A municipal fire and street-cleaning service is renewing its sprinkler trucks and light fire vehicles by tender. It needs a motorized fire water monitor: a deck-mounted water cannon that one person aims from the cab, changing the spray from straight jet to wide fog while the water runs. Crews now stand on the deck to aim, in traffic and close to fires.

The monitor stands outdoors all year, is hosed down, and carries fresh water only. It must hold its aim when power fails. People will grab the nozzle to steady themselves. A stone caught in the nozzle must come out at the roadside with hand tools. The truck's own valve opens and shuts the water, and the control box is supplied separately.

The maker is a fire-equipment firm with its own machining, sheet-metal, welding and assembly shops. It can call on foundries, forges, moulders of plastics and rubber, tube benders, heat treaters, coaters and the usual dealers in drives and controls.

| Item | Target or limit |
|---|---|
| Volume | 400 a year |
| Flow | 1,200 L/min at 8 bar |
| Test pressure | 12 bar |
| Supply | 24 V DC, at most 200 W |
| Pan | at least 300°, at 18°/s or more |
| Elevation | at least 40° below to 80° above level, at 8°/s or more |
| Spray | jet to fog cone of at least 100°, within 5 s |
| Circle swept in use, leads excepted | at most 950 mm across |
| Height above mounting face, any aim | at most 800 mm |
| Mass, dry | at most 22 kg |
| Pull at the nozzle, power off | 500 N, no damage |
| Protection of electrical parts | IP65 |
| Mounting | flat-faced JIS B2220 10K flange 50A, level with the deck; four 19 mm holes on a 120 mm circle, M16 bolts from below |

# The design

**What the water does to the machine**

At 8 bar water leaves at √(2 × 800,000 / 1,000) = 40 m/s. The flow of 0.02 m³/s then needs an outlet of 500 mm², and the jet pushes back with 20 kg/s × 40 m/s = 800 N. That force, the 12 bar test and a 500 N pull on the nozzle size nearly everything. The weight of the barrel matters much less.

**Two arms instead of one**

A single waterway with the barrel beside the riser is the simplest layout. With a 60 mm bore, walls and a swivel, the barrel sits about 100 mm off the pan axis, so the jet turns the monitor with 800 × 0.1 = 80 N m, which the pan drive must overcome in every move against it.

I split the water into two arms that enter a tee from both sides. Seen from above, the jet's line passes through the pan axis; it also passes through the elevation axis. The drives feel only friction, weight and small errors of alignment. The arms narrow to a 51 mm bore, where the water runs at 0.02 / (2 × 0.00204) = 4.9 m/s, against 7.1 m/s in the 60 mm inlet.

The elevation axis stands 330 mm high and 42 mm ahead of the pan axis. The nozzle reaches 382 mm from it with the sleeve forward, and its bumper has a radius of 45 mm. At 45° down that needs (382 + 45) × 0.707 = 302 mm, which leaves 28 mm above the deck.

**Swivels that carry the pressure**

Test pressure lifts the pan housing with 1.2 MPa × π/4 × 74² = 5.2 kN. Plain bushes would hold it, but at 8 bar their friction is about 3.44 kN × 0.15 × 0.038 m = 19.6 N m, nearly half of the pan drive's rating. I use two rows of 5 mm balls, fed through side holes, with 46 balls in each row.

At each elevation swivel pressure pushes the arm outward with up to 1.2 × π/4 × 54² = 2.7 kN, before the yoke's own stiffness takes a share. A hollow steel trunnion through the tee ties both arms together through one ball row a side. The price is accuracy: the arms' span must hold to within 0.04 mm after coating.

Balls and seals need hard, ground steel, so spigot, trunnion and race rings are 420 stainless. It suits fresh water, not sea water. Each swivel has a pressure ring and a grease ring with a weep hole between them, so a leak shows outside before it reaches the gears.

**Drives that hold without power**

Spur gears with a brake would be more efficient, but each axis would need a brake, its wiring and its sealing. A single-start worm of module 1.5 on a 20 mm pitch diameter has a lead angle of 4.3° and should hold by friction. Both axes share worm, bearings, cap and encoder adapter.

- Pan needs seal and ball friction plus about 8 N m if the jet runs 10 mm off line. The 60 W motor gives 0.19 N m; × 12.5 × 0.8 × 66 × 0.42 = 53 N m at peak, rated at 45. Speed is 3,000 / 12.5 / 66 = 3.6 rpm, or 22°/s.
- Elevation lifts about 5 kg with its centre at most 200 mm out, 10 N m, plus 2 N m for water and 8 N m for an off-line jet. A 36:1 gearhead and 52 teeth could give 109 N m; the current limit holds it to 100, rated at 90. Speed is 9.6°/s.

The 500 N pull is harder: 500 × 0.382 = 191 N m about the elevation axis. On the wheel's 39.1 mm pitch radius that is 4.9 kN along the worm. The combined needle and thrust bearings bear 10.4 and 8.2 kN at rest. About the pan axis the same pull makes 500 × 0.424 = 212 N m, and with the barrel upright it tilts the base with 500 × 0.712 = 356 N m. The bronze teeth are the weak link, as the check shows.

**Changing the spray outside the water**

A moving baffle could shape the spray, but at 8 bar the water pushes on it with up to 0.8 × π × 23² = 1.3 kN, and its drive would sit in the flow. I fix the baffle and slide a sleeve over the nozzle, which pressure does not push along. A 750 N linear actuator moves it 25 mm in 25 / 6 = 4.2 s. Drawn back, the sleeve lets the sheet out as a wide cone; a few millimetres further forward its rubber teeth break the sheet up; fully forward, its bore gathers it into a jet.

The outlet is a 2.8 mm ring gap at about 29 mm radius: 2π × 28.9 × 2.8 = 508 mm². Seat ring, baffle, stem and vane support unscrew forward as one insert with a pin spanner, which frees a stone.

**Castings, bar and one weld**

At 400 a year sand patterns pay and die-casting tools do not; steel cores also could not be drawn from curved arms. Yoke, three housings, tee and sleeve are A356 with 1.5° draft. The arms have 5 mm walls: in the plain pipe beside the crotch 1.2 × 32 / 5 = 8 MPa at test, and more in the crotch itself.

Yoke and pan housing part on different planes, so they are two castings, joined by a weld round the collar. A bolted joint would need another seal and two flanges. The weld softens the foot of the riser, which is therefore 8 mm thick (6 mm inside the socket, and 4.5 mm at its locating flat), and all close fits are cut afterwards. The castings are hard anodised, waterways too, and painted white outside.

The fixed nozzle parts are turned from 6061, except for the stainless stem and baffle. The worm wheels are phosphor bronze, and the bumper is compression-moulded EPDM.

**Bought units and four leads**

Gearmotors, encoders, actuator, inductive switches, sensor box, plugs, seals and balls are bought. A slip ring would allow endless panning but adds a wet electrical joint; 340° needs only slack. Encoders and switches meet in the box on the pan housing. Four 10 mm conduits leave over a bent guide that turns with the housing and lays them on the deck, under the gearmotor's sweep.

**Assembly and service**

The yoke is welded in, machined, tested at 12 bar and coated. The housing goes over the spigot and the balls are fed. The tee group drops between the arms with the drive housing pushed 2 mm inward, so that its face seals pass untouched. Hollow dowels and screws then draw it out, and only then is its ball row fed. Each worm winds out from the motor's end once gearmotor, encoder, coupling hub and cap are off.

**Check against the brief**

- Flow: likely to fall a little short. The gap gives 1,200 L/min with 8 bar at the nozzle only if the sheet does not contract; contraction and losses on the way will take some, and the gap is not adjustable. The baffle must sit further forward, by an amount to be found in a flow test with 8 bar at the inlet.
- 12 bar: to be tested on every yoke, housing and tee, once the stress in the crotch has been calculated.
- Supply: met only with current limits set in the control box. 3.4 + 3.1 + 1.5 A for the drives and 0.3 A for the sensors make 199 W at 24 V, with no margin; if the control box's own draw counts too, or while the truck's battery charges at a higher voltage, the limits must be set lower.
- Pan: met, 340° at 22°/s for 300° at 18°/s. Elevation: met, −45° to +90° at 9.6°/s for −40° to +80° at 8°/s. The ratings leave 37 and 70 N m for friction.
- Spray: 4.2 s of 5 s, met; the cone, about 120° by the angles of seat and baffle, is to be tested.
- Swept circle: met, about 853 mm of 950 mm. Height: met, about 715 mm of 800 mm with the barrel a few degrees off upright, where the bumper's rim stands highest.
- Mass: estimated at 19.3 kg with the present worms and wheels and without the leads, to be weighed; the leads, stronger worms and wheels and their housings may together add 2.7 kg at most.
- Pull of 500 N: not met, and the weakest point. The estimated tooth-root stress is 170 MPa at 90 N m, so 191 N m means about 360 MPa, near or above the bronze's yield. Whether the pan balls and races bear the tilt from this pull has still to be worked out. Worms and wheels need a larger module at the same lead angle, worked out to keep the teeth of both axes below yield and then tested; housings and mass will grow. The model that follows still lacks this, the baffle's new place, and the stainless parts and flatter coil named below; all must be settled before its release.
- Holding aim: expected from the lead angle, to be tested under vibration.
- Stone removal: met, with the sleeve drawn back so that the spanner's holes lie open; without power, the actuator's front bolt comes out first.
- IP65: to be tested. The bought units are rated IP65 or IP67, but the cable entries are not proven.
- Mounting: met, four M16 threads on a 120 mm circle, metal to metal with an O-ring.
- Volume: the processes suit 400 a year; the shops' hours must be planned to show it.
- Outdoors: not met yet. The waterway empties only through its inlet, so against frost the truck's pipe needs a drain above its valve, which the buyer has yet to confirm. The blackened or zinc-plated steel fasteners of motors, encoders and actuator, and the elevation stop pin, would rust and must be stainless, the pin hardened.

Two further limits stay open until the buyer has answered: neither axis has a hand override, so a dead monitor stays where it points, and the leads need clear deck behind the base, where they must lie flat, because the nozzle at 45° down passes only 28 mm above the deck. The model still draws them up to 33 mm high; their coil must be laid flatter or outside the swept circle. A foot can be caught under the nozzle too: with the sleeve drawn back, the nozzle's lower rim stands (382 − 25 − 45) × 0.707 = 221 mm ahead of the elevation axis. The drive's peak and the barrel's 12 N m of weight and water press it down with (100 + 12 × 0.707) / 0.221 = 490 N. For lowering, I therefore have the control box limit the elevation motor to little more current than the movement needs, and reverse it when the nozzle meets resistance. That limit, and the force that it still lets through, must be found by test before release.

design.py (build123d, millimetres) builds the pieces and their assembly, and ends with product, the parts list, where each made piece names the folder of its shop programs. Its other words: bodies: what moves as one, the first standing still; joins: how the copies of a body hold; joints: a tree, each at 0 in the pose drawn; couples: gears, screws, belts and cables; cables: drawn only; order: each copy with the way it comes from, and how far; show: about six seconds of the product at work; stands: false if it is held, hung or bolted down; mounted: what a wall, door or bench holds; planet: wheels on a carrier; in_place: wound, tied or threaded where it sits; yearly: how many are made in a year; spec: the ratings, loads, sizes and flows of such a product; drives: what moves each axis; tools: tool points with their payload; tolerances: datums, sizes and fits that matter, by piece. Part 1 of 4:

FILE: design.py
"""Electric twin-waterway water monitor: pan, elevation and a powered jet/fog sleeve, 24 V, 1,200 L/min at 8 bar."""
import functools
import math

from build123d import *


# ---- Axes
HEIGHT = 330  # elevation axis above the flange face
AHEAD = 42  # elevation axis ahead of the pan axis
ELEVATION = 40
PAN_RANGE = (-170, 170)
ELEVATION_RANGE = (-45, 90)  # from level
STROKE = 25  # pattern sleeve, from fog to jet

# ---- Swivels
DRAFT = 1.5  # of all sand castings
LEAN = math.tan(math.radians(DRAFT))
ROOT = 2.2  # radius where cast bodies meet
EDGE_BREAK, EDGE_RUN_OUT = 0.4, 0.5  # chamfer round the housings' cut faces, and how far it runs on into a blend beside them
BALL = 5
RACE_R, RACE_PLAY = 2.7, 0.02  # a race is two arcs that meet the ball at 45 degrees
RACE_SHIFT = (RACE_R - BALL / 2 - RACE_PLAY) * math.sqrt(0.5)  # of each arc's centre from the ball's, both ways
RACE_DEEP = math.sqrt(RACE_R ** 2 - RACE_SHIFT ** 2) - RACE_SHIFT
LAND_GAP = 0.2  # a side, between a land and its race ring
RING_WALL = 11.5  # of the pan and drive race rings
SHRINK, FLANGE_SHRINK = 0.09, 0.06  # interference of the wheels and of the base flange
SLIP = 0.04  # play of race rings, stop ring, tee, hollow dowels and encoder adapters
PIN_PLAY = 0.02  # dowel pins are bonded in holes reamed F7
PIN_FLOAT = 0.2  # idle race and tee are located by their pins alone, and stand this far off their shoulders
DIRT_CORD, SLIDE_CORD, SEAL_CORD = 2, 2.5, 3  # O-ring cords
SQUEEZE, STILL_SQUEEZE = 0.11, 0.2  # of rings that slide, which are fitted with silicone grease, and of those that don't
GROOVE_WIDE = 1.35  # groove width in cords
# Each swivel's housing carries two rings that slide on a hard, ground land; what passes the pressure ring leaves by the weep hole between them.
GREASE_RING, WEEP, PRESSURE_RING, SEAL_LAND = 3, 7, 11.7, 16  # from the gear room: middles of the three grooves, end of the land
WEEP_D, WEEP_W, WEEP_DEEP = 2.5, 2.8, 1.5  # hole and groove
SEAL_GAP = 0.25  # a side, between that land and its housing; the races' play takes up 0.13 of it at most
PLUG_D, STOP_D, SENSOR_D, NIPPLE_D = 8, 8, 5, 6
FILL_D, PLUG_UNDER = 5.2, 0.05  # the balls' filling hole; its plug seats on the race ring and ends this far under the race
PLUG_PIN = 4.5  # enters that hole wherever the ring stands in the play of its screws
BALL_PLUG_L, PLUG_KEY, PLUG_SOCKET = 9, 4, 3.5  # thread and hexagon socket
SENSOR_L = 30
DOG_SCREW_L, DOG_D, DOG_L = 10, 5.5, 2  # ISO 4028

# ---- Worm drive, alike on both axes, packed with EP worm-gear grease; x runs along the worm from its mesh
MODULE = 1.5
WORM_D = 20  # pitch diameter
LEAD_ANGLE = math.degrees(math.asin(MODULE / WORM_D))  # 4.3 deg: holds by itself
LEAD = math.pi * MODULE / math.cos(math.radians(LEAD_ANGLE))
PRESSURE_ANGLE = 20
BACKLASH = 0.15  # taken off the wheel's teeth
PAN_TEETH, ELEVATION_TEETH = 66, 52
PAN_CENTRES = 59.7
ELEVATION_CENTRES = 49.2
WHEEL_WIDE, RIM = 14, 1.6 * MODULE  # the rim stands this far over the pitch circle
WRAP = 11.2  # width over which the teeth follow the worm; beyond it the gaps run straight out
THROAT, HOB_R = WORM_D / 2 - MODULE, WORM_D / 2 + 1.25 * MODULE  # radii of the wheel's tips and roots about the worm
KEY_W, KEY_IN_SHAFT, KEY_IN_HUB = 5, 3, 2.3  # DIN 6885 A
PAN_KEY_L, ELEVATION_KEY_L = 36, 12
CASE_R = 16  # half the thickness of the worm case
CASE_END = 60
PAN_CASE_BACK, DRIVE_CASE_BACK = -8, -12  # where the case ends on the wheel's side
PAD_X, PAD_T = -88, 6  # motor pad: its face and thickness
PAD_W, PAD_CORNER = 72, 3  # its width at the parting, and the radius of its corners
WORM_BORE, BORE_PLAY = 24, 0.02  # at the top of H7, so that the bearings slide in
NEAR_BEARING, FAR_BEARING = (15, WORM_BORE, 28), (12, 21, 18)  # needle roller and thrust ball bearings NX15 and NX12: bore, outside, width
THRUST_L, THRUST_RIM = 5, 1.2  # their thrust rows face the thread and lie in its grease
WORM_PLAY = 0.03  # the worm slides in both, and winds out with nothing to pull off; its end play is the same
NEAR_SHOULDER, FAR_SHOULDER = -29, 21
NEAR_END, BORE_END = NEAR_SHOULDER - NEAR_BEARING[2], FAR_SHOULDER + FAR_BEARING[2]
NEAR_SEAL, FAR_SEAL = (NEAR_BEARING[0], 21, 4), (FAR_BEARING[0], 20, 4)  # lip seals, each outboard of its bearing: shaft, bore, width
NEAR_SEAL_X, FAR_SEAL_X, WEB_BORE = NEAR_END - 4.5, BORE_END + 2.5, 17
CAP_THREAD, CAP_PITCH, CAP_START, CAP_THREADED = 26, 1.5, -84.5, 8  # the bearing cap carries the near seal and sets the end play
CAP_BORE, CAP_SLOT, CAP_SLOT_DEEP = 16, 4, 2.5  # a peg key turns it
CAP_TAPPED, CAP_DRILLED = -74, -71.5
PAD_RING = 36  # an O-ring seals the gearhead on its pad
WORM_START, WORM_STUB, WORM_END = -84, 58, 66
WORM_HALF = 18  # half the threaded length
WORM_NECK, WORM_RELIEF, WORM_COLLAR = 15.5, 8, 19.5
SOCKET_D, SOCKET_DEEP = 14.4, 22  # the seal's lip passes over the socket's key slot unstretched
CENTRE, CENTRE_D = 0.5, 2.5  # 60 degree seats for the centres: in the socket's mouth and in the stub
GEARHEAD, GEARHEAD_L, GEARHEAD_OFFSET = 70, 46, 10
GEARHEAD_HOLES = 58  # square, on the 82 mm circle
PILOT_D, PILOT_L = 30, 3
SHAFT_D, SHAFT_L, SHAFT_KEY, SHAFT_KEY_L = 10, 25, 4, 14  # the gearhead's keyed shaft
MOTOR_D, MOTOR_FLANGE, MOTOR_L, MOTOR_CAP = 60, 7, 90, 14
ADAPTER_PILOT, ADAPTER_IN, ADAPTER_BORE = FAR_SEAL[1], 11.5, 14
ADAPTER_SCREW, ADAPTER_SCREW_X, ADAPTER_SPOT, ADAPTER_DRAIN_X = 5, 54.5, 0.5, 47  # a set screw in a spot face clocks and holds it
ADAPTER_NECK, ADAPTER_NECK_L, ADAPTER_D, ADAPTER_L = 22, 17, 39, 27
ENCODER_D, ENCODER_L, ENCODER_PILOT, ENCODER_PILOT_L, ENCODER_CIRCLE = 38, 36, 20, 5, 30
ENCODER_SHAFT, ENCODER_SHAFT_L, SHAFT_FLAT = 6, 15, 0.5
COUPLING_D, HUB_L, HUB_SCREW_Z = 13, WORM_END - WORM_STUB, 4.5  # Oldham coupling between worm and encoder
TENON_W, TENON_L, COUPLING_PLAY = 3, 2, 0.2  # each hub has this end play to the disc
HUBS_APART = CASE_END + ADAPTER_L - ENCODER_SHAFT_L - WORM_END
ENCODER_SCREWS = (60, 180, 300)
WORM_CLOCK = 270

# ---- Base and pan swivel; heights from the flange face
FLANGE_D, FLANGE_T, FLANGE_CIRCLE = 150, 12, 120  # lies metal to metal on a flat-faced JIS B2220 10K flange 50A, with no gasket for the bolts to bend it over
FLANGE_BOLT = 16  # tapped for that standard's bolts, M16 x 30 with washers, from below, which end inside the flange
FLANGE_CLOCK = 11.5
FLANGE_HUB_R, FLANGE_HUB_TOP, FLANGE_ROOT = 48, 23, 3
FLANGE_KEY_L = 16  # takes the pan torque
WATERWAY, SPIGOT_FIT = 60, 82
SPIGOT_HEAD, SPIGOT_HEAD_T = 88, 4  # sunk flush in the flange's face: it takes the water's lift
INLET_RING = 66  # the O-ring in that head, which seals on the supply flange
SKIRT_Z = 26
PAN_SEAT, PAN_RACE, PAN_SEAL = 78, 76, 74  # the spigot's steps: wheel, race ring, seal land
PAN_RING, PAN_RING_START, PAN_RING_END, PAN_ROWS = PAN_RACE + 2 * RING_WALL, 69.5, 87.5, (74, 83)  # race ring, screwed to the housing's roof
RING_SCREWS, RING_SCREW_R, RING_SCREW_L = 8, 45, 30  # M5
SPIGOT_TOP = PAN_RING_END + SEAL_LAND
WORM_Z = 57
PAN_CASE_R, PAN_NECK_R, PAN_COLLAR_R = 59.5, 57, 49.5
PAN_SHOULDER_Z, PAN_COLLAR_Z, PAN_TOP = 89, 100, 108
PAN_RIB_R, PAN_RIB_W, PAN_RIB_Z = 64, 30, 30
BACK_RIB, FILL_RIB, FILL_APART = 90, 45, 7  # angles of the rib for nipple, stop and switches, of that for plugs and weep hole, and of each plug from it
PAN_STOP_Z, PAN_STOP_TIP, PAN_STOP_L = 38.5, 46, 20
PAN_SENSOR_Z, PAN_SENSOR_SIDE, PAN_SENSOR_TIP = 45, 5.5, 52.2  # they trip just past the range
STOP_RING_Z, STOP_RING_R, STOP_DISC, STOP_DISC_T = 27, 44, 106, 7  # its disc shuts the gear room from below
LUG_R, LUG_TOP, LUG_ROOT = 52, 47.5, 2.5
PAN_ROOM, PAN_DIRT_Z, PAN_DRAIN_R = STOP_DISC + 2 * SEAL_GAP, 29.7, 48.5
PAN_STOP = 172.5  # the lug meets the stop screw

# ---- Yoke
RISER_R, RISER_TOP_R, RISER_BLEND = 42, 35.5, 18
RISER_BORE, RISER_FOOT = 34, SPIGOT_TOP + 0.5
RISER_PILOT, RISER_FLAT, RISER_PLAY = 80, 38.5, 0.1  # the flat clocks the yoke for welding; all fits are cut after the weld
CROTCH_Z, CROTCH_BEND, CROTCH_R = 158, 70, 37
ARM_X, KNEE_Z = 175, 210
KNEE_BEND, KNEE_R = 40, 32.5
ELBOW_BEND, ELBOW_R = 39, 30.5
ARM_WALL = 5
ARM_FACE, ARM_SEAT, ARM_FLANGE_D = 114, 122, 96
SCREW_R, SCREW_ANGLES = 39, (70, 190, 310)  # from the front, over the top
WASHER_D, WASHER_T = 15, 1.6  # ISO 7092 M8, and the dowels' collars
SPOT_D, SCOOP_D = WASHER_D + 0.5, WASHER_D + 1.5
FACE_RING, FACE_CORD = 57, 2.5
ARM_LEAD_IN = 2  # on the flanges' rims
DOWEL_D, DOWEL_BORE, DOWEL_ANGLES = 10, 8.3, SCREW_ANGLES[::2]  # hollow dowels round two screws of each flange; their collars are those screws' washers
DOWEL_IN, DOWEL_CLEAR = 3.4, 0.4  # depth of their seats; they end clear of the floor, so the screws clamp the flange

# ---- Elevation swivels; distances from the middle of the tee. Both race rings are fast in their housings, so the trunnion ties the arms together.
SEAM, TEE_DRIVE_END, TEE_IDLE_END = 56, 54, 55.4
CROSS_R = 38
JOURNAL_BORE_R = 24  # both ends together are wider than the inlet
ELEVATION_RACE, WHEEL_SEAT, JOURNAL_SEAL = 64, 60, 54
TEE_SEATS, TEE_STEP, TEE_RINGS = (ELEVATION_RACE, 67), -34, (-41, 40)  # idle and driven side: the step keeps each ring clear of the barrel's opening
JOURNAL_DIRT, IDLE_ROW, DRIVE_ROW, ROOM_END = 59.2, 66.5, 67.5, 93
RELIEF_APART = 4.3  # from a ball row to its grease relief
JOURNAL_END = ROOM_END + SEAL_LAND
WINDOW_W, WINDOW_FLOOR = 46, 5  # opens the trunnion to the barrel
LOCK_PIN_D, LOCK_PIN_L, LOCK_PIN_X = 6, 10, -49
DRIVE_RING, DRIVE_RING_END, IDLE_RING, IDLE_RING_END = ELEVATION_RACE + 2 * RING_WALL, 72, 72, 83.5  # race rings
NUT_THREAD, NUT_PITCH, NUT_END, NUT_RELIEF = 90, 1, 61, (61, 62.7)  # a ring nut clamps the drive race on its shoulder and takes the arms' pull, 2.4 kN at 12 bar
NUT_BORE, NUT_HOLES_R, NUT_HOLES_ANGLE = 2 * CROSS_R + 2, 41.7, 165  # it backs off over the tee's end, by a pin spanner
DRIVE_ROOM, IDLE_ROOM, IDLE_LAND_END = 84.5, 67, 90.5
WHEEL_X = 82
DRIVE_ANGLE = 43.5  # the elevation motor points back and down by this
DRIVE_PORT_ANGLE, DRIVE_RIB_R = 320, 54
DOG_ANGLE, DRAIN_ANGLE = 240, 270  # the dog screw only clocks the drive race; weep and relief holes look down
IDLE_R, IDLE_FLANGE_X, IDLE_BOSS_X = 39.5, 102, 88
IDLE_PORT_ANGLE, IDLE_STOP_ANGLE, IDLE_RIB_R = 110, 250, 46.5
PORT_RIB_W, STOP_RIB_W = 16, 28
NIPPLE_X = 88
STOP_X, STOP_FLOOR, STOP_FROM, STOP_CUTTER = 76.5, 28.2, 72, 8  # arc recess for the stop pin
STOP_SPARE, STOP_SEAT = 6, 8.2  # degrees past the range, the pin beds in a round seat at each end of it
STOP_PIN_TIP, STOP_PIN_L = 28.6, 20
IDLE_SENSOR_X, IDLE_SENSOR_ANGLE, IDLE_SENSOR_TIP = 87.5, 9, 32.3  # radial, beyond the steel ring; they trip just past the range
SENSOR_SPOT, SENSOR_SEAT = 11, 44  # spot faces for their nuts
SCREW_THREAD, SCREW_DRILL = 19.5, 22.5
SPAN_BAND, SEAT_BAND, PIN_ZONE = 0.04, 0.02, 0.08  # held, after coating, on the arms' span, the drive race's seat and the stop pin's holes

# ---- Barrel and nozzle; distances along the barrel from the elevation axis
BARREL_R, BARREL_END = 37, 132
BARREL_BORE_R = 30
NOZZLE_THREAD, NOZZLE_PITCH, SOCKET_L, THREAD_RELIEF = 68, 1.5, 18, 3.5
GASKET_T, GASKET_GAP = 2, 1.7
COLLAR_R, OUTLET_END, COLLAR_END = 39, 166, 192
SLIDE_D, SLIDE_PLAY, SLIDE_RINGS = 72, 0.1, (238, 290)
BODY_END, TIP = 346, 352
SEAT_THREAD, SEAT_START, THROAT_R, MOUTH_R = 64, 324, 23, 30.75
SEAT_CLEAR = 0.3  # under the seat ring's rim, so that its end clamps the vane support
SEAT_SEAL, SEAT_SEAL_L = 65.6, 4  # an O-ring in the seat ring's thread relief seals in this bore, so the thread is only greased
VANE_START, VANE_D, VANE_RIM, VANE_HUB, VANE_T, VANE_CORNER = 304, 62, 57, 20, 4, 4.5
STEM_FLATS, STEM_SUNK, STEM_SLOT_L, HUB_FLATS, HUB_FLATS_L = 13, 2, 24, 15, 10  # for spanners; the stem's lie in a slot of the vane support
HOOK_D, HOOK_DEEP, HOOK_ANGLE = 6, 4, 45  # holes for hook spanners, in both collars
PEG_D, PEG_DEEP, SEAT_PEGS_R, SEAT_PEGS_ANGLE = 3, 3.5, 33, 22  # holes for a pin spanner in the seat ring's face, open between baffle and bumper
STEM_D, STEM_COLLAR, STEM_START, BAFFLE_START, STEM_END = 10, 16, 288, 330, 345
BAFFLE_HUB, BAFFLE_R, BAFFLE_EDGE, BAFFLE_FACE = 18, 28, 353.4, 355  # leaves a ring gap of 500 mm2
BAFFLE_RIM, BAFFLE_DOME = 3, 1.5
SLEEVE_START, SLEEVE_BAND, SLEEVE_STEP, SLEEVE_END = 203, 215, 245, 341
SLEEVE_BAND_R, SLEEVE_REAR_R, SLEEVE_R = 40.3, 41, 39
BEAD_START, BEAD_END, SEAT_R = 310, 312.5, 38.3  # the bumper's seat and the barb that it is stretched over
BOND = 0.05  # glue line under the bumper
BUMPER_START, BUMPER_BAND, BUMPER_END = 302, 315, 357
BUMPER_BAND_R, BUMPER_R = 42, 45
PANELS, PANEL_DEEP, PANEL_RIB = 12, 1.2, 5
FOG_TEETH, FOG_TOOTH_T = 30, 1.8
PIN_Y, REAR_PIN, FRONT_PIN, PIN_HOLE = 66.5, 93, 233, 6.4
FORK_W, FORK_SLOT, FORK_FLOOR, FORK_TOP = 34, 20.4, 52, 78
FORK_AHEAD, FORK_BEHIND, FORK_FOOT = 8, 9, 16  # from the pin: front face, back at the top, back at the foot
BOSS_AT, BOSS_W, BOSS_BEHIND, BOSS_TURN = (9, 51, 66.5), 14, 7, 25  # behind the rear fork: the screw of the clip for the actuator's lead
ACTUATOR_ROD, ACTUATOR_MOTOR, ACTUATOR_OFFSET = 20, 37, 40
ACTUATOR_GEAR, ACTUATOR_TUBE, ACTUATOR_CAP, ACTUATOR_CAN = (10, 38), 107, 119, 115  # from the rear pin
ACTUATOR_GASKET, GROMMET_D = 1, 8

# ---- Harness
CONDUIT_D, CONDUIT_ROOT, CONDUIT_BORE, CONDUIT_PITCH = 10, 8.4, 7.2, 3.5
TAPED = 38  # the actuator's conduit is taped over this length
CORE_D = 3  # the pan motor's two cores
LEAD_D, SWITCH_LEAD_D = 4.5, 2.5
TIE_W, TIE_T = 3.6, 1
OUTLET_STUB = 7
BOX_Z, BOX_SIZE, BOX_SCREWS, BOX_STUB = 43.5, (26, 50, 22), (-8, 8), 6  # sensor box: height of its middle; high, wide and deep
BOX_INLETS = [(x, y) for y in (-18, 0, 18) for x in (7, -7)]
CLIP_Z, CLIP_W, CLIP_T, CLIP_SIDE = 66, 12, 2, 21  # P-clip for two conduits
FOOT_T, HARNESS_SCREW_L = 2 * CLIP_T, 10  # under the M4 screws of box and clip
BAND_W, BAND_T, BAND_BEND, BAND_GAP, BAND_SIDE = 10, 1.2, 1, 0.2, 13  # P-clip for the actuator's conduit
GUIDE_T, GUIDE_BEND_R, GUIDE_BEND = 2, 2, 77  # the guide turns with the yoke, and lays all four conduits on the floor, under the pan gearmotor's sweep
GUIDE_W, GUIDE_TOP, GUIDE_DROP, GUIDE_L = 40, 9, 13.5, 88  # its leg, which lies under the sensor box, and its ramp
GUIDE_PITCH, GUIDE_SLOT, GUIDE_END = 13, (5, 3), 8  # slots for the ties, and their distance from the ramp's end
GUIDE_LANES = {"sensors": 22, **{name: -30 - k * GUIDE_PITCH for k, name in enumerate(("elevation motor", "actuator", "pan motor"))}}
PLUG_R, PLUG_L = 9, 52
COIL = Vector(88, 350, CONDUIT_D / 2)  # the spare length lies round this point behind the base

LOW = (Align.CENTER, Align.CENTER, Align.MIN)
HIGH = (Align.CENTER, Align.CENTER, Align.MAX)


# ---- Turned outlines: lists of (r, z); (r, z, radius) is reached by an arc, clockwise if the radius is positive
def half_section(points, plane=Plane.XZ):
    with BuildSketch() as section:
        with BuildLine():
            for a, b in zip(points, points[1:] + points[:1]):
                if len(b) == 3:
                    RadiusArc(a[:2], b[:2], b[2])
                else:
                    Line(a[:2], b)
        make_face()
    return plane * section.sketch


def race(bore, z, inside=False):
    """Ball groove in a land or, inside, in its ring; z rises."""
    r, middle, way = bore / 2 - LAND_GAP * (not inside), ball_circle(bore), 1 if inside else -1
    half = math.sqrt(RACE_R ** 2 - (LAND_GAP / 2 + RACE_SHIFT) ** 2) - RACE_SHIFT
    return [(r, z - half), (middle + way * RACE_DEEP, z, -way * RACE_R), (r, z + half, -way * RACE_R)]


def ball_circle(bore):
    return bore / 2 - LAND_GAP / 2


def groove(r, root, wide, z):
    return [(r, z - wide / 2), (root, z - wide / 2), (root, z + wide / 2), (r, z + wide / 2)]


def ring_groove(r, across, cord, z, squeeze=SQUEEZE):
    """In a shaft or bore of radius r; across: the diameter of the face that the ring presses on."""
    return groove(r, across / 2 + math.copysign((1 - squeeze) * cord, r - across / 2), 2 * round(GROOVE_WIDE * cord / 2, 1), z)


def face_groove(bore, cord):
    """Inner radius, width and depth. The ring is stretched onto the inner wall, and stays there."""
    return (bore + 1) / 2, round(GROOVE_WIDE * cord + 0.01, 1), (1 - STILL_SQUEEZE) * cord


FACE_GROOVE, PAD_GROOVE, INLET_GROOVE = face_groove(FACE_RING, FACE_CORD), face_groove(PAD_RING, DIRT_CORD), face_groove(INLET_RING, SEAL_CORD)


def seal_bore(land, start):
    r = land / 2 + SEAL_GAP
    return [(r + 0.4, start), (r, start + 0.4), *ring_groove(r, land, DIRT_CORD, start + GREASE_RING), *groove(r, r + WEEP_DEEP, WEEP_W, start + WEEP),
            *ring_groove(r, land, SEAL_CORD, start + PRESSURE_RING)]


def backward(points):
    """The same outline, run the other way."""
    return [(*a[:2], -b[2]) if len(b) == 3 else a[:2] for a, b in zip(points, points[1:] + [()])][::-1]


def male_end(shoulder, d=NOZZLE_THREAD, length=SOCKET_L - GASKET_GAP):
    """A thread that points backward from a shoulder, with chamfer and relief."""
    r, start = d / 2, shoulder - length
    return [(r - 1.2, start), (r, start + 1.2), (r, shoulder - THREAD_RELIEF), (r - 1.2, shoulder - THREAD_RELIEF), (r - 1.2, shoulder)]


def female_end(face, d=NOZZLE_THREAD, length=SOCKET_L):
    """The socket for such a thread, from its floor to its mouth."""
    r, floor = d / 2, face - length
    return [(r + 0.2, floor), (r + 0.2, floor + 4), (r, floor + 4), (r, face - 0.3), (r + 0.3, face)]


WHEEL_LOW, WHEEL_HIGH = WORM_Z - WHEEL_WIDE / 2, WORM_Z + WHEEL_WIDE / 2
PAN_KEY_Z = (STOP_RING_Z + WHEEL_HIGH) / 2  # one key drives stop ring and wheel


def spigot_outline():
    head, fit, seat, land, seal = SPIGOT_HEAD / 2, (SPIGOT_FIT + FLANGE_SHRINK) / 2, (PAN_SEAT + SHRINK) / 2, PAN_RACE / 2 - LAND_GAP, PAN_SEAL / 2
    return [(head - 0.3, 0), (head, 0.3), (head, SPIGOT_HEAD_T), (fit, SPIGOT_HEAD_T), (fit, FLANGE_HUB_TOP), (fit - 0.25, FLANGE_HUB_TOP + 1), (fit - 0.25, STOP_RING_Z),
            (seat, STOP_RING_Z), (seat, WHEEL_HIGH - 0.5), (land, WHEEL_HIGH + 2), *[p for z in PAN_ROWS for p in race(PAN_RACE, z)],
            (land, PAN_RING_END - 1.3), (seal, PAN_RING_END - 0.5), (seal, SPIGOT_TOP - 2), (seal - 0.7, SPIGOT_TOP)]


def stop_ring_section():
    """Disc, lug and hub; heights from its underside."""
    r, disc, lug, top = (PAN_SEAT + SHRINK + SLIP) / 2, STOP_DISC / 2, LUG_TOP - STOP_RING_Z, WHEEL_LOW - STOP_RING_Z
    return [(r + 0.5, 0), (disc - 0.3, 0), (disc, 0.3), (disc, STOP_DISC_T - 2), (disc - 0.7, STOP_DISC_T), (LUG_R, STOP_DISC_T), (LUG_R, lug), (STOP_RING_R - 0.5, lug), (STOP_RING_R - 0.5, top), (r, top), (r, 0.5)]


def race_ring_bore(bore, start, rows, end):
    """The long chamfer leads the shaft in."""
    return [(bore / 2 + 0.6, start), (bore / 2, start + 1.5), *[p for z in rows for p in race(bore, z, True)], (bore / 2, end - 0.4), (bore / 2 + 0.4, end)]


def race_ring_outline(d, start, end):
    r = (d - SLIP) / 2
    return [(r - 0.3, start), (r, start + 0.3), (r, end - 1), (r - 0.6, end)]


def drive_race_outline():
    """Its nose carries the dirt ring's land through the nut."""
    nose = NUT_BORE / 2 - 0.15
    return [(nose - 0.3, SEAM), (nose, SEAM + 0.3), (nose, NUT_END), *race_ring_outline(DRIVE_RING, NUT_END, DRIVE_RING_END)]


def race_nut_section():
    r, bore = NUT_THREAD / 2, NUT_BORE / 2
    return [(r - 0.7, SEAM), (r, SEAM + 0.4), (r, NUT_END - 0.4), (r - 0.7, NUT_END), (bore + 0.4, NUT_END), (bore, NUT_END - 0.4), (bore, SEAM)]


def pan_bore():
    room, ring, seal = PAN_ROOM / 2, PAN_RING / 2, PAN_SEAL / 2 + SEAL_GAP
    return [(room + 0.5, SKIRT_Z), (room, SKIRT_Z + 0.5), *ring_groove(room, STOP_DISC, DIRT_CORD, PAN_DIRT_Z), (room, PAN_RING_START - room + ring), (ring, PAN_RING_START), (ring, PAN_RING_END),
            *seal_bore(PAN_SEAL, PAN_RING_END), (seal, RISER_FOOT - 0.4), (seal + 0.4, RISER_FOOT)]


def swivel_bore(ring, start, ring_end, room):
    return [(ring / 2 + 0.4, start), (ring / 2, start + 0.4), (ring / 2, ring_end), (room / 2, ring_end), (room / 2, ROOM_END), *seal_bore(JOURNAL_SEAL, ROOM_END), (JOURNAL_SEAL / 2 + SEAL_GAP, ARM_FACE)]


def nut_socket():
    r, (start, end) = NUT_THREAD / 2, NUT_RELIEF
    return [(r + 0.3, SEAM), (r, SEAM + 0.3), (r, start), (r + 0.2, start), (r + 0.2, end)]


def drive_bore():
    return swivel_bore(DRIVE_RING, NUT_RELIEF[1], DRIVE_RING_END, DRIVE_ROOM)


def idle_bore():
    return swivel_bore(IDLE_RING, SEAM, IDLE_RING_END + PIN_FLOAT, IDLE_ROOM)


def trunnion_outline():
    """From the idle end to the driven one."""
    land, seal, seat, (small, large) = ELEVATION_RACE / 2 - LAND_GAP, JOURNAL_SEAL / 2, (WHEEL_SEAT + SHRINK) / 2, [(d - SLIP) / 2 for d in TEE_SEATS]
    low, high = WHEEL_X - WHEEL_WIDE / 2, WHEEL_X + WHEEL_WIDE / 2
    dirt, still = functools.partial(ring_groove, land, ELEVATION_RACE, DIRT_CORD), [ring_groove((d - SLIP) / 2, d, DIRT_CORD, x, STILL_SQUEEZE) for d, x in zip(TEE_SEATS, TEE_RINGS)]
    return [(seal - 0.7, -JOURNAL_END), (seal, 2 - JOURNAL_END), (seal, -IDLE_LAND_END), (land - 0.3, -IDLE_LAND_END), (land, 0.3 - IDLE_LAND_END), *race(ELEVATION_RACE, -IDLE_ROW), *dirt(-JOURNAL_DIRT),
            (land, -TEE_IDLE_END), (small, 1 - TEE_IDLE_END), *still[0], (small, TEE_STEP), (large - 0.3, TEE_STEP), (large, TEE_STEP + 0.3), *still[1], (large, TEE_DRIVE_END), (land, TEE_DRIVE_END),
            *dirt(JOURNAL_DIRT), *race(ELEVATION_RACE, DRIVE_ROW), (land, low), (seat, low), (seat, high - 0.5), (seal, high + 1.5), (seal, JOURNAL_END - 2), (seal - 0.7, JOURNAL_END)]


NEAR_LAND_R, FAR_LAND_R = ((bearing[0] - WORM_PLAY) / 2 for bearing in (NEAR_BEARING, FAR_BEARING))  # needles and lips run on them
NEAR_LAND_START, FAR_LAND_END = WORM_START + SOCKET_DEEP - 1, FAR_SEAL_X + FAR_SEAL[2]


def worm_outline():
    socket, near, far, collar, neck, tip, stub = SOCKET_D / 2, NEAR_LAND_R, FAR_LAND_R, WORM_COLLAR / 2, WORM_NECK / 2, WORM_D / 2 + MODULE, ENCODER_SHAFT / 2 - 0.01
    return [(socket - 0.4, WORM_START), (socket, WORM_START + 0.4), (socket, NEAR_LAND_START - 1.5), (near, NEAR_LAND_START), (near, NEAR_SHOULDER), (collar, NEAR_SHOULDER),
            (collar, -WORM_HALF - WORM_RELIEF), (neck, -WORM_HALF - WORM_RELIEF), (neck, -WORM_HALF), (tip, 3 - WORM_HALF), (tip, WORM_HALF - 3), (neck, WORM_HALF),
            (neck, FAR_SHOULDER), (far, FAR_SHOULDER), (far, FAR_LAND_END), (far - 0.75, FAR_LAND_END + 2), (far - 0.75, WORM_STUB),
            (stub, WORM_STUB), (stub, WORM_END - 0.4), (stub - 0.4, WORM_END)]


def cap_outline():
    r, body, end = CAP_THREAD / 2, WORM_BORE / 2 - 0.05, CAP_START + CAP_THREADED
    return [(r - 0.9, CAP_START), (r, CAP_START + 0.9), (r, end - r + body), (body, end), (body, NEAR_END - 0.3), (body - 0.3, NEAR_END)]


def cap_bore():
    r = NEAR_SEAL[1] / 2
    return [(CAP_BORE / 2, CAP_START), (CAP_BORE / 2, NEAR_SEAL_X), (r, NEAR_SEAL_X), (r, NEAR_END - 0.6), (r + 0.3, NEAR_END)]


def dowel_outline():
    """The collar's underside lies on z = 0."""
    r, collar, tip = (DOWEL_D - SLIP) / 2, WASHER_D / 2, ARM_FACE - DOWEL_IN + DOWEL_CLEAR - ARM_SEAT
    return [(r - 0.3, tip), (r, tip + 0.5), (r, 0), (collar, 0), (collar, WASHER_T - 0.3), (collar - 0.3, WASHER_T)]


def adapter_outline():
    r = (ADAPTER_PILOT - SLIP) / 2
    return [(r - 0.5, -ADAPTER_IN), (r, 1 - ADAPTER_IN), (r, 0), (ADAPTER_NECK / 2, 0), (ADAPTER_NECK / 2, ADAPTER_NECK_L), (ADAPTER_D / 2 - 1, ADAPTER_NECK_L),
            (ADAPTER_D / 2, ADAPTER_NECK_L + 1), (ADAPTER_D / 2, ADAPTER_L - 0.5), (ADAPTER_D / 2 - 0.5, ADAPTER_L)]


def adapter_bore():
    r, floor = (ENCODER_PILOT + SLIP) / 2, ADAPTER_L - ENCODER_PILOT_L - 0.3
    return [(ADAPTER_BORE / 2, -ADAPTER_IN), (ADAPTER_BORE / 2, floor), (r, floor), (r, ADAPTER_L - 0.4), (r + 0.4, ADAPTER_L)]


def outlet_outline():
    return [*male_end(BARREL_END), (COLLAR_R - 1.5, BARREL_END), (COLLAR_R, BARREL_END + 3), (COLLAR_R, OUTLET_END - 0.5), (COLLAR_R - 0.5, OUTLET_END)]


def body_outline():
    r = (SLIDE_D - SLIDE_PLAY) / 2
    return [*male_end(OUTLET_END), (COLLAR_R - 0.5, OUTLET_END), (COLLAR_R, OUTLET_END + 0.5), (COLLAR_R, COLLAR_END - 1), (COLLAR_R - 1, COLLAR_END), (r, COLLAR_END),
            *[p for z in SLIDE_RINGS for p in ring_groove(r, SLIDE_D, SLIDE_CORD, z)], (r, BODY_END - 0.4), (r - 0.4, BODY_END)]


SEAT_MOUTH = BODY_END - SEAT_SEAL_L  # of the seat ring's thread in the body


def body_bore():
    r = SEAT_SEAL / 2
    return [(BARREL_BORE_R, VANE_START), (VANE_D / 2, VANE_START), (VANE_D / 2, SEAT_START - 3), *female_end(SEAT_MOUTH, SEAT_THREAD, SEAT_MOUTH - SEAT_START + 3),
            (r, SEAT_MOUTH), (r, BODY_END - 0.6), (r + 0.4, BODY_END)]


def seat_outline():
    r, rim = SLIDE_D / 2 - 0.2, BODY_END + SEAT_CLEAR
    return [*male_end(rim, SEAT_THREAD, rim - SEAT_START), (r, rim), (r, TIP - 0.6), (r - 0.6, TIP)]


def seat_bore():
    return [(VANE_RIM / 2, SEAT_START), (THROAT_R, BODY_END - 3), (THROAT_R, BODY_END), (MOUTH_R, TIP)]


def stem_outline():
    r, collar = STEM_D / 2, STEM_COLLAR / 2
    return [(r - 1, STEM_START), (r, STEM_START + 1), (r, SEAT_START - STEM_SUNK), (collar, SEAT_START - STEM_SUNK), (collar, BAFFLE_START),
            (r - 1.1, BAFFLE_START), (r - 1.1, BAFFLE_START + 3), (r, BAFFLE_START + 3), (r, STEM_END - 1), (r - 1, STEM_END)]


def baffle_back():
    return [(BAFFLE_HUB / 2 - 0.5, BAFFLE_START), (BAFFLE_HUB / 2, BAFFLE_START + 0.5), (BAFFLE_HUB / 2, BODY_END - 3), (12, BODY_END), (BAFFLE_R, BAFFLE_EDGE), (BAFFLE_R, BAFFLE_FACE - 0.4)]


def baffle_front():
    """A low dome on a step, inside a narrow rim."""
    r = BAFFLE_R - BAFFLE_RIM
    return [(BAFFLE_R - 0.4, BAFFLE_FACE), (r + 0.5, BAFFLE_FACE), (r, BAFFLE_FACE + 0.5), (0, BAFFLE_FACE + 0.5 + BAFFLE_DOME, -(r ** 2 + BAFFLE_DOME ** 2) / (2 * BAFFLE_DOME))]


def sleeve_rear():
    return [(SLEEVE_BAND_R - 0.8, SLEEVE_START), (SLEEVE_BAND_R, SLEEVE_START + 0.8), (SLEEVE_BAND_R, SLEEVE_BAND)]


def sleeve_front():
    return [(SLEEVE_R, SLEEVE_STEP), (SLEEVE_R, BUMPER_START), (SEAT_R, BUMPER_START), (SEAT_R, BEAD_START), (SLEEVE_R, BEAD_START), (SLEEVE_R, BEAD_START + 1),
            (SEAT_R, BEAD_END), (SEAT_R, SLEEVE_END - 1.5), (SEAT_R - 0.6, SLEEVE_END)]


def sleeve_bore():
    r = SLIDE_D / 2
    return [(r + 1, SLEEVE_START), (r, SLEEVE_START + 3), (r, SLEEVE_END - 0.4), (r + 0.4, SLEEVE_END)]


def on_axis(points):
    """An outline closed along the axis."""
    return [(0, points[0][1]), *points, (0, points[-1][1])]


def radial(angle, r, z, side=0):
    """A plane that looks outward at that angle, r from the axis."""
    out = Vector(1, 0, 0).rotate(Axis.Z, angle)
    return Plane(out * r + Vector(0, 0, 1).cross(out) * side + Vector(0, 0, z), x_dir=(0, 0, 1), z_dir=out)


def drive_angle(angle):
    """An angle about the elevation axis, in the drive housing's own frame."""
    return DRIVE_ANGLE - angle


def port_holes(ports):
    """A port is (angle, height, to the side, diameter, outer face, inner end)."""
    with BuildPart() as holes:
        for angle, z, side, d, face, end in ports:
            with Locations(radial(angle, end, z, side)):
                Cylinder(d / 2, face + 1 - end, align=LOW)
    return holes.part


def tapped_holes(planes, d, drill, threaded, deep):
    """Each plane lies in a blind hole's mouth and looks out of it."""
    with BuildPart() as holes:
        with Locations(*planes):
            Cylinder(d / 2, threaded, align=HIGH)
            Cylinder(drill / 2, deep, align=HIGH)
    return holes.part


def face_ring_room(plane, inner, wide, deep):
    """The plane lies in the sealing face and looks out of it."""
    with BuildPart() as room:
        with BuildSketch(plane):
            Circle(inner + wide)
            Circle(inner, mode=Mode.SUBTRACT)
        extrude(amount=-deep)
    return room.part


def spanner_flats(across, start, end):
    """What is milled off on both sides in y."""
    with BuildPart() as flats:
        with Locations(*[(0, side * across, start) for side in (-1, 1)]):
            Box(2 * across, across, end - start, align=LOW)
    return flats.part


def keyway(plane, length, play=0):
    """The plane lies in the keyway's floor."""
    with BuildPart() as slot:
        with BuildSketch(plane):
            SlotOverall(length - play, KEY_W - play)
        extrude(amount=KEY_W)
    return slot.part


# ---- Base
PAN_KEY = radial(0, PAN_SEAT / 2 - KEY_IN_SHAFT, PAN_KEY_Z)
FLANGE_KEY = radial(0, SPIGOT_FIT / 2 - KEY_IN_SHAFT, (SPIGOT_HEAD_T + FLANGE_HUB_TOP) / 2)


def flange_outline():
    r, hub = FLANGE_D / 2, FLANGE_HUB_R
    return [(r - 1, 0), (r, 1), (r, FLANGE_T - 1), (r - 1, FLANGE_T), (hub + FLANGE_ROOT, FLANGE_T), (hub, FLANGE_T + FLANGE_ROOT, FLANGE_ROOT), (hub, FLANGE_HUB_TOP - 0.5), (hub - 0.5, FLANGE_HUB_TOP)]


def flange_bore():
    head, r = SPIGOT_HEAD / 2 + 0.1, SPIGOT_FIT / 2
    return [(head, 0), (head, SPIGOT_HEAD_T), (r + 0.5, SPIGOT_HEAD_T), (r, SPIGOT_HEAD_T + 0.5), (r, FLANGE_HUB_TOP - 0.5), (r + 0.5, FLANGE_HUB_TOP)]


def make_base_flange():
    with BuildPart() as flange:
        revolve(half_section(flange_outline() + backward(flange_bore())), Axis.Z)
        Box(SPIGOT_FIT / 2 + KEY_IN_HUB, KEY_W, FLANGE_HUB_TOP, align=(Align.MIN, Align.CENTER, Align.MIN), mode=Mode.SUBTRACT)
        with PolarLocations(FLANGE_CIRCLE / 2, 4, FLANGE_CLOCK):
            Hole(FLANGE_BOLT / 2)
    return flange.part


def make_inlet_spigot():
    with BuildPart() as spigot:
        revolve(half_section([(WATERWAY / 2, 0), *spigot_outline(), (WATERWAY / 2, SPIGOT_TOP)]), Axis.Z)
        add(face_ring_room(Plane.YX, *INLET_GROOVE), mode=Mode.SUBTRACT)
        add(keyway(PAN_KEY, PAN_KEY_L), mode=Mode.SUBTRACT)
        add(keyway(FLANGE_KEY, FLANGE_KEY_L), mode=Mode.SUBTRACT)
    return spigot.part


def stop_ring_outline():
    """A ring with a lug in front, whose flanks lie along the stop screw at both ends of the travel."""
    flank = lambda side, r: Vector(-side * STOP_D / 2, -r).rotate(Axis.Z, side * (180 - PAN_STOP))
    with BuildSketch() as outline:
        Polygon(flank(-1, STOP_RING_R - 2), flank(-1, LUG_R + 1), flank(1, LUG_R + 1), flank(1, STOP_RING_R - 2), align=None)
        Circle(STOP_RING_R)
        fillet([v for v in outline.vertices() if -LUG_R < v.Y < 0], LUG_ROOT)
    return outline.sketch


def make_stop_ring():
    high = WHEEL_LOW - STOP_RING_Z
    with BuildPart() as ring:
        revolve(half_section(stop_ring_section()), Axis.Z)
        with BuildSketch(Plane.XY.offset(STOP_DISC_T)):
            Circle(STOP_DISC)
            add(stop_ring_outline(), mode=Mode.SUBTRACT)
        extrude(amount=high, dir=(0, 0, 1), mode=Mode.SUBTRACT)
        Box(PAN_SEAT / 2 + KEY_IN_HUB, KEY_W, high, align=(Align.MIN, Align.CENTER, Align.MIN), mode=Mode.SUBTRACT)
        with Locations((0, PAN_DRAIN_R)):  # drains the gear room and lets spent grease out
            Cylinder(WEEP_D / 2, STOP_DISC_T, align=LOW, mode=Mode.SUBTRACT)
    return ring.part


# ---- Race rings; a hole is (angle, height, diameter)
PAN_FILLS = [(FILL_RIB + side * FILL_APART, z) for side, z in zip((-1, 1), PAN_ROWS)]
PAN_NIPPLE_Z = sum(PAN_ROWS) / 2
RING_SCREW_PLACES = [Rot(0, 0, FILL_RIB + (k + 0.5) * 360 / RING_SCREWS) * Pos(RING_SCREW_R, 0) for k in range(RING_SCREWS)]


def through_ring(d, bore, *holes):
    return [(angle, z, 0, across, d / 2, bore / 2 - 1) for angle, z, across in holes]


PAN_RING_HOLES = through_ring(PAN_RING, PAN_RACE, *[(*fill, FILL_D) for fill in PAN_FILLS], (BACK_RIB, PAN_NIPPLE_Z, WEEP_D))
DRIVE_RING_HOLES = through_ring(DRIVE_RING, ELEVATION_RACE, (drive_angle(DRIVE_PORT_ANGLE), DRIVE_ROW, FILL_D), (drive_angle(DRAIN_ANGLE), DRIVE_ROW - RELIEF_APART, WEEP_D))
DOG_POCKET = (drive_angle(DOG_ANGLE), DRIVE_ROW, 0, DOG_D + 0.1, DRIVE_RING / 2, DRIVE_RING / 2 - DOG_L)
IDLE_RING_HOLES = through_ring(IDLE_RING, ELEVATION_RACE, (IDLE_PORT_ANGLE, IDLE_ROW, FILL_D), (DRAIN_ANGLE, IDLE_ROW - RELIEF_APART, WEEP_D), (IDLE_STOP_ANGLE, STOP_X, STOP_D + PIN_PLAY))
PAN_RING_OUTLINE, IDLE_RING_OUTLINE = race_ring_outline(PAN_RING, PAN_RING_START, PAN_RING_END), race_ring_outline(IDLE_RING, SEAM, IDLE_RING_END)


def race_ring(outline, bore, rows, holes):
    with BuildPart() as ring:
        revolve(half_section(outline + backward(race_ring_bore(bore, outline[0][1], rows, outline[-1][1]))), Axis.Z)
        add(port_holes(holes), mode=Mode.SUBTRACT)
    return ring.part


def make_pan_race():
    with BuildPart() as ring:
        add(race_ring(PAN_RING_OUTLINE, PAN_RACE, PAN_ROWS, PAN_RING_HOLES))
        with Locations(*RING_SCREW_PLACES):
            Cylinder(2.75, PAN_RING_END, align=LOW, mode=Mode.SUBTRACT)
    return ring.part


def make_drive_race():
    return race_ring(drive_race_outline(), ELEVATION_RACE, [DRIVE_ROW], [*DRIVE_RING_HOLES, DOG_POCKET])


def make_idle_race():
    return race_ring(IDLE_RING_OUTLINE, ELEVATION_RACE, [IDLE_ROW], IDLE_RING_HOLES)


def make_race_nut():
    with BuildPart() as nut:
        revolve(half_section(race_nut_section()), Axis.Z)
        with PolarLocations(NUT_HOLES_R, 2, NUT_HOLES_ANGLE):
            Cylinder(PEG_D / 2, NUT_END, align=LOW, mode=Mode.SUBTRACT)
    return nut.part


def plug_outline(ring):
    """The shoulder lies on z = 0, and is run in to 2 N m; the pin closes the hole in an elevation race ring of that diameter."""
    r, pin = PLUG_D / 2, (ring - SLIP) / 2 - ball_circle(ELEVATION_RACE) - RACE_DEEP - PLUG_UNDER
    return [(PLUG_PIN / 2 - 0.3, -pin), (PLUG_PIN / 2, 0.3 - pin), (PLUG_PIN / 2, 0), (r - 0.8, 0), (r, 0.8), (r, BALL_PLUG_L - 0.6), (r - 0.6, BALL_PLUG_L)]


def ball_plug(ring):
    with BuildPart() as plug:
        revolve(half_section(on_axis(plug_outline(ring))), Axis.Z)
        with Locations((0, 0, BALL_PLUG_L)):
            Cylinder(PLUG_KEY / 2 - 0.05, PLUG_SOCKET + 1, align=HIGH, mode=Mode.SUBTRACT)
        extrude(hexagon(PLUG_KEY, BALL_PLUG_L), -PLUG_SOCKET, mode=Mode.SUBTRACT)
    return plug.part


def make_ball_plug():
    return ball_plug(DRIVE_RING)


def make_idle_plug():
    return ball_plug(IDLE_RING)


# ---- Worm gearing
def pitch_radius(teeth):
    return teeth * LEAD / (2 * math.pi)


def throat_rise(radius, z):
    """How far a circle about the worm's axis has drawn back from the wheel, z off the wheel's middle."""
    return radius - math.sqrt(radius ** 2 - z ** 2)


def tooth_gap(teeth, z):
    """The involute gap that the worm's thread rolls out, z off the wheel's middle; the first tooth stands on +x."""
    r, wrapped = pitch_radius(teeth), min(abs(z), WRAP / 2)
    shift, angle = throat_rise(WORM_D / 2, wrapped), math.radians(PRESSURE_ANGLE)
    involute = lambda a: math.tan(a) - a
    half = lambda at: (LEAD / 2 + BACKLASH - 2 * shift * math.tan(angle)) / (2 * r) - involute(angle) + involute(math.acos(r * math.cos(angle) / at))
    point = lambda at, a: (at * math.cos(a), at * math.sin(a))
    root, over = r + WORM_D / 2 - HOB_R + throat_rise(HOB_R, wrapped), r + RIM + 0.2
    with BuildSketch(Plane.XY.offset(z).rotated((0, 0, 180 / teeth + math.degrees(z * math.tan(math.radians(LEAD_ANGLE)) / r)))) as gap:
        with BuildLine():
            ThreePointArc(*[point(at, -half(at)) for at in (root, (root + over) / 2, over)])
            Line(point(over, -half(over)), point(over, half(over)))
            ThreePointArc(*[point(at, half(at)) for at in (over, (root + over) / 2, root)])
            Line(point(root, half(root)), point(root, -half(root)))
        make_face()
    return gap.sketch


def wheel_rim(teeth):
    rim, half = pitch_radius(teeth) + RIM, math.sqrt(THROAT ** 2 - (THROAT + MODULE - RIM) ** 2)
    return [(rim, -WHEEL_WIDE / 2), (rim, -half), (rim, half, THROAT), (rim, WHEEL_WIDE / 2)]

def worm_wheel(teeth, bore):
    """Throated: rim and teeth wrap the worm, which bears along a line on two teeth; at 90 N m the elevation wheel's flanks see about 450 MPa and its roots 170."""
    r, half = bore / 2, WHEEL_WIDE / 2
    with BuildPart() as gap:
        loft([tooth_gap(teeth, k * WRAP / 4) for k in range(-2, 3)])
        for side in (-1, 1):
            loft([tooth_gap(teeth, side * z) for z in (WRAP / 2, half + 0.1)])
    with BuildPart() as wheel:
        revolve(half_section([(r + 0.8, -half), *wheel_rim(teeth), (r, half), (r, 0.8 - half)]), Axis.Z)
        Box(r + KEY_IN_HUB, KEY_W, WHEEL_WIDE, align=(Align.MIN, Align.CENTER, Align.CENTER), mode=Mode.SUBTRACT)
        with PolarLocations(0, teeth):
            add(gap.part, clean=False, mode=Mode.SUBTRACT)
    return wheel.part


def make_pan_wheel():
    return worm_wheel(PAN_TEETH, PAN_SEAT)


def make_elevation_wheel():
    return worm_wheel(ELEVATION_TEETH, WHEEL_SEAT)


def worm_gap(r):
    """Width of the worm's groove at that radius."""
    return LEAD / 2 + 2 * (r - WORM_D / 2) * math.tan(math.radians(PRESSURE_ANGLE))


def make_worm():
    """Its flanks are turned, hardened and then polished where a thread grinder would finish them"""
    root, over, centre_deep = WORM_D / 2 - 1.25 * MODULE, WORM_D / 2 + MODULE + 0.3, CENTRE / math.tan(math.radians(30))
    with BuildPart() as turn:
        with BuildLine() as path:
            Helix(LEAD, LEAD, WORM_D / 2)
        sweep(half_section([(root, -worm_gap(root) / 2), (over, -worm_gap(over) / 2), (over, worm_gap(over) / 2), (root, worm_gap(root) / 2)]), path.line, is_frenet=True)
    with BuildPart() as worm:
        revolve(half_section(on_axis(worm_outline())), Axis.Z)
        for k in range(-4, 4):
            add(turn.part.translate((0, 0, k * LEAD)), mode=Mode.SUBTRACT)
        with Locations((0, 0, WORM_START)):
            Cylinder(SHAFT_D / 2, SOCKET_DEEP, align=LOW, mode=Mode.SUBTRACT)
            Cone(SHAFT_D / 2 + CENTRE, SHAFT_D / 2, centre_deep, align=LOW, mode=Mode.SUBTRACT)
        with Locations((0, 0, WORM_END)):
            Cone(0, CENTRE_D / 2, CENTRE_D / 2 / math.tan(math.radians(30)), align=HIGH, mode=Mode.SUBTRACT)
        with BuildSketch(radial(0, 0, WORM_START)):  # open slot for the gearhead's key
            SlotOverall(2 * (SHAFT_KEY_L + 5), SHAFT_KEY)
        extrude(amount=WORM_D, mode=Mode.SUBTRACT)
        with Locations(radial(0, ENCODER_SHAFT / 2 - SHAFT_FLAT, WORM_END)):  # flat for the coupling's set screw
            Box(2 * (HUB_L - 1), ENCODER_SHAFT, 1, align=LOW, mode=Mode.SUBTRACT)
    return worm.part


def make_bearing_cap():
    """Screwed in until the worm has 0.02 to 0.05 of end play, and locked. Unscrewed, it brings its seal out unharmed, and frees bearing and worm."""
    with BuildPart() as cap:
        revolve(half_section(cap_outline() + backward(cap_bore())), Axis.Z)
        with Locations((0, 0, CAP_START)):
            Box(2 * CAP_THREAD, CAP_SLOT, CAP_SLOT_DEEP, align=LOW, mode=Mode.SUBTRACT)
    return cap.part


ADAPTER_SEAT = radial(0, ADAPTER_PILOT / 2 - ADAPTER_SPOT, ADAPTER_SCREW_X - CASE_END)


def make_encoder_adapter():
    with BuildPart() as adapter:
        revolve(half_section(adapter_outline() + backward(adapter_bore())), Axis.Z)
        with Locations(*[Rot(0, 0, a) * Pos(ENCODER_CIRCLE / 2, 0, ADAPTER_NECK_L) for a in ENCODER_SCREWS]):
            Cylinder(1.7, ADAPTER_L, align=LOW, mode=Mode.SUBTRACT)
        with Locations(ADAPTER_SEAT):
            Cylinder(ADAPTER_SCREW / 2 + 0.1, ADAPTER_D, align=LOW, mode=Mode.SUBTRACT)
    return adapter.part


# ---- Housings
def worm_case(centres, z, back, drum, stock=0):
    """The slab round a worm, with its motor pad. back: the slab's outline on the wheel's side; drum: the radii that it blends into, below and above."""
    front, inner, blend = -centres - CASE_R, PAD_X + PAD_T - 2, 4
    with BuildPart() as section:
        with BuildSketch(Plane.YZ):
            with Locations((40 - centres, z)):
                SlotCenterToCenter(80, 2 * CASE_R)
        extrude(amount=-2 * PAD_X, both=True)
        for side, r in zip((-1, 1), drum):
            face = z + side * (CASE_R - 0.3)
            revolve(half_section([(r - 3, z), (r + blend, z), (r + blend, face), (r, face + side * blend, side * (blend + 0.5)), (r - 3, face + side * blend)]), Axis.Z)
    with BuildPart() as case:
        with BuildSketch(Plane.XY.offset(z)):
            Polygon((inner, front - 5), (CASE_END + 2, front - 5), (CASE_END + 2, back[0][1]), *back, (inner, CASE_R + 12 - centres), align=None)
        extrude(amount=CASE_R + blend + 1, both=True, taper=DRAFT)
        add(section.part, mode=Mode.INTERSECT)
        with BuildSketch(Plane.XY.offset(z)):
            with Locations((PAD_X + PAD_T + 0.6, GEARHEAD_OFFSET - centres)):
                Rectangle(PAD_T + 3.5, PAD_W, align=(Align.MAX, Align.CENTER))
        pad = extrude(amount=GEARHEAD / 2, both=True, taper=DRAFT, mode=Mode.PRIVATE)
        add(pad.fillet(PAD_CORNER, [e for e in pad.edges() if abs(e.center().Z - z) > GEARHEAD / 2 - 0.1 and e.length < GEARHEAD / 2]))
        fillet(case.edges(Select.NEW), ROOT)
        if not stock:
            split(bisect_by=Plane.YZ.offset(PAD_X), keep=Keep.TOP)
            split(bisect_by=Plane.YZ.offset(CASE_END), keep=Keep.BOTTOM)
    return case.part


def pad_face(centres, z):
    """The motor pad as it is faced; its sides are drafted from the parting."""
    wide, narrow, half = PAD_W / 2, PAD_W / 2 - GEARHEAD / 2 * LEAN, GEARHEAD / 2
    with BuildSketch(Plane((PAD_X, GEARHEAD_OFFSET - centres, z), (0, 1, 0), (-1, 0, 0))) as pad:
        Polygon((wide, 0), (narrow, half), (-narrow, half), (-wide, 0), (-narrow, -half), (narrow, -half), align=None)
        fillet([v for v in pad.vertices() if abs(v.Y) > 1], PAD_CORNER)
    return pad.sketch.face()


def case_end_face(centres, z, back):
    """The worm case's end at the encoder, as it is faced."""
    wide, narrow = centres + back, centres + back - CASE_R * LEAN
    with BuildSketch(Plane((CASE_END, -centres, z), (0, 1, 0), (1, 0, 0))) as end:
        with BuildLine():
            Polyline((0, -CASE_R), (narrow, -CASE_R), (wide, 0), (narrow, CASE_R), (0, CASE_R))
            ThreePointArc((0, CASE_R), (-CASE_R, 0), (0, -CASE_R))
        make_face()
    return end.sketch.face()


def worm_case_chamfers(centres, z, back):
    """What breaks the edges round the motor pad and the encoder's end: a 90 degree vee along each outline."""
    deep = EDGE_BREAK + 2 * EDGE_RUN_OUT
    with BuildPart() as chamfers:
        for face, inward in ((pad_face(centres, z), 1), (case_end_face(centres, z, back), -1)):
            level = lambda grow, depth: Pos(inward * depth, 0) * Face(face.outer_wire().offset_2d(grow, Kind.INTERSECTION))
            loft([level(deep, 0), level(0, deep)], ruled=True)
            loft([level(-EDGE_BREAK, 0), level(deep - EDGE_BREAK, deep)], ruled=True, mode=Mode.SUBTRACT)
    return chamfers.part


def turned_rims(housing, *heights):
    """The outer edges of a housing's turned end faces."""
    return [edge for z in heights for edge in housing.faces().filter_by(Axis.Z).sort_by_distance((0, 0, z))[0].outer_wire().edges()]


def motor_holes(centres, z):
    return [(GEARHEAD_OFFSET - centres + i * GEARHEAD_HOLES / 2, z + j * GEARHEAD_HOLES / 2) for i in (-1, 1) for j in (-1, 1)]


def worm_bore():
    """From the pad: the gearhead's pilot, the cap's thread, both bearing seats, the web, and the seat of seal and adapter."""
    pilot, near, far = ((d + BORE_PLAY) / 2 for d in (PILOT_D, WORM_BORE, FAR_BEARING[1]))
    thread, drill, web, seal, floor = CAP_THREAD / 2, (CAP_THREAD - CAP_PITCH) / 2, WEB_BORE / 2, ADAPTER_PILOT / 2, PAD_X + PILOT_L + 0.3
    return [(pilot + 0.5, PAD_X), (pilot, PAD_X + 0.5), (pilot, floor), (thread, floor), (thread, CAP_TAPPED), (drill, CAP_TAPPED), (drill, CAP_DRILLED), (near, CAP_DRILLED),
            (near, FAR_SHOULDER - 0.5), (near - 0.25, FAR_SHOULDER - 0.5), (far, FAR_SHOULDER - 0.05), (far, BORE_END), (web, BORE_END), (web, FAR_SEAL_X), (seal, FAR_SEAL_X), (seal, CASE_END - 0.3), (seal + 0.3, CASE_END)]


def worm_room(centres, z):
    """What is cut along a worm: its bore, the pad's ring groove and holes, and from below the adapter's set screw and drain."""
    with BuildPart() as room:
        revolve(half_section(on_axis(worm_bore()), Plane((0, -centres, z), (0, 0, 1), (0, 1, 0))), Axis((0, -centres, z), (1, 0, 0)))
        add(face_ring_room(Plane((PAD_X, -centres, z), z_dir=(-1, 0, 0)), *PAD_GROOVE))
        with BuildSketch(Plane.YZ.offset(PAD_X)):
            with Locations(*motor_holes(centres, z)):
                Circle(2.75)
        extrude(amount=PAD_T + 1)
        for x, d in ((ADAPTER_SCREW_X, ADAPTER_SCREW), (ADAPTER_DRAIN_X, WEEP_D)):
            with Locations((x, -centres, z)):
                Cylinder(d / 2, CASE_R + 1, align=HIGH)
    return room.part


def rib(angle, r, width, parting, down, up):
    """A rib with round edges on a housing, drafted both ways from the parting."""
    with BuildPart() as pad:
        for length in (up, -down):
            if length:
                with BuildSketch(Plane.XY.offset(parting).rotated((0, 0, angle))):
                    with Locations((r, 0)):
                        RectangleRounded(20, width, 4, align=(Align.MAX, Align.CENTER))
                extrude(amount=abs(length), dir=(0, 0, length), taper=DRAFT)
        fillet([e for e in pad.edges() if abs(e.center().Z - parting + down) < 0.01 or up and abs(e.center().Z - parting - up) < 0.01], 2.5)
    return pad.part


def rib_face(r, parting, z):
    return r - abs(z - parting) * LEAN


def pan_ports():
    """Nipple, stop screw, switches, both ball plugs and the weep hole."""
    rows = [(BACK_RIB, PAN_NIPPLE_Z, 0, NIPPLE_D, PAN_RING), (BACK_RIB, PAN_STOP_Z, 0, STOP_D, PAN_ROOM), *[(BACK_RIB, PAN_SENSOR_Z, s * PAN_SENSOR_SIDE, SENSOR_D, PAN_ROOM) for s in (-1, 1)],
            *[(*fill, 0, PLUG_D, PAN_RING) for fill in PAN_FILLS], (FILL_RIB, PAN_RING_END + WEEP, 0, WEEP_D, PAN_SEAL + WEEP_DEEP)]
    return [(a, z, side, d, rib_face(PAN_RIB_R, WORM_Z, z), bore / 2 - 0.5) for a, z, side, d, bore in rows]
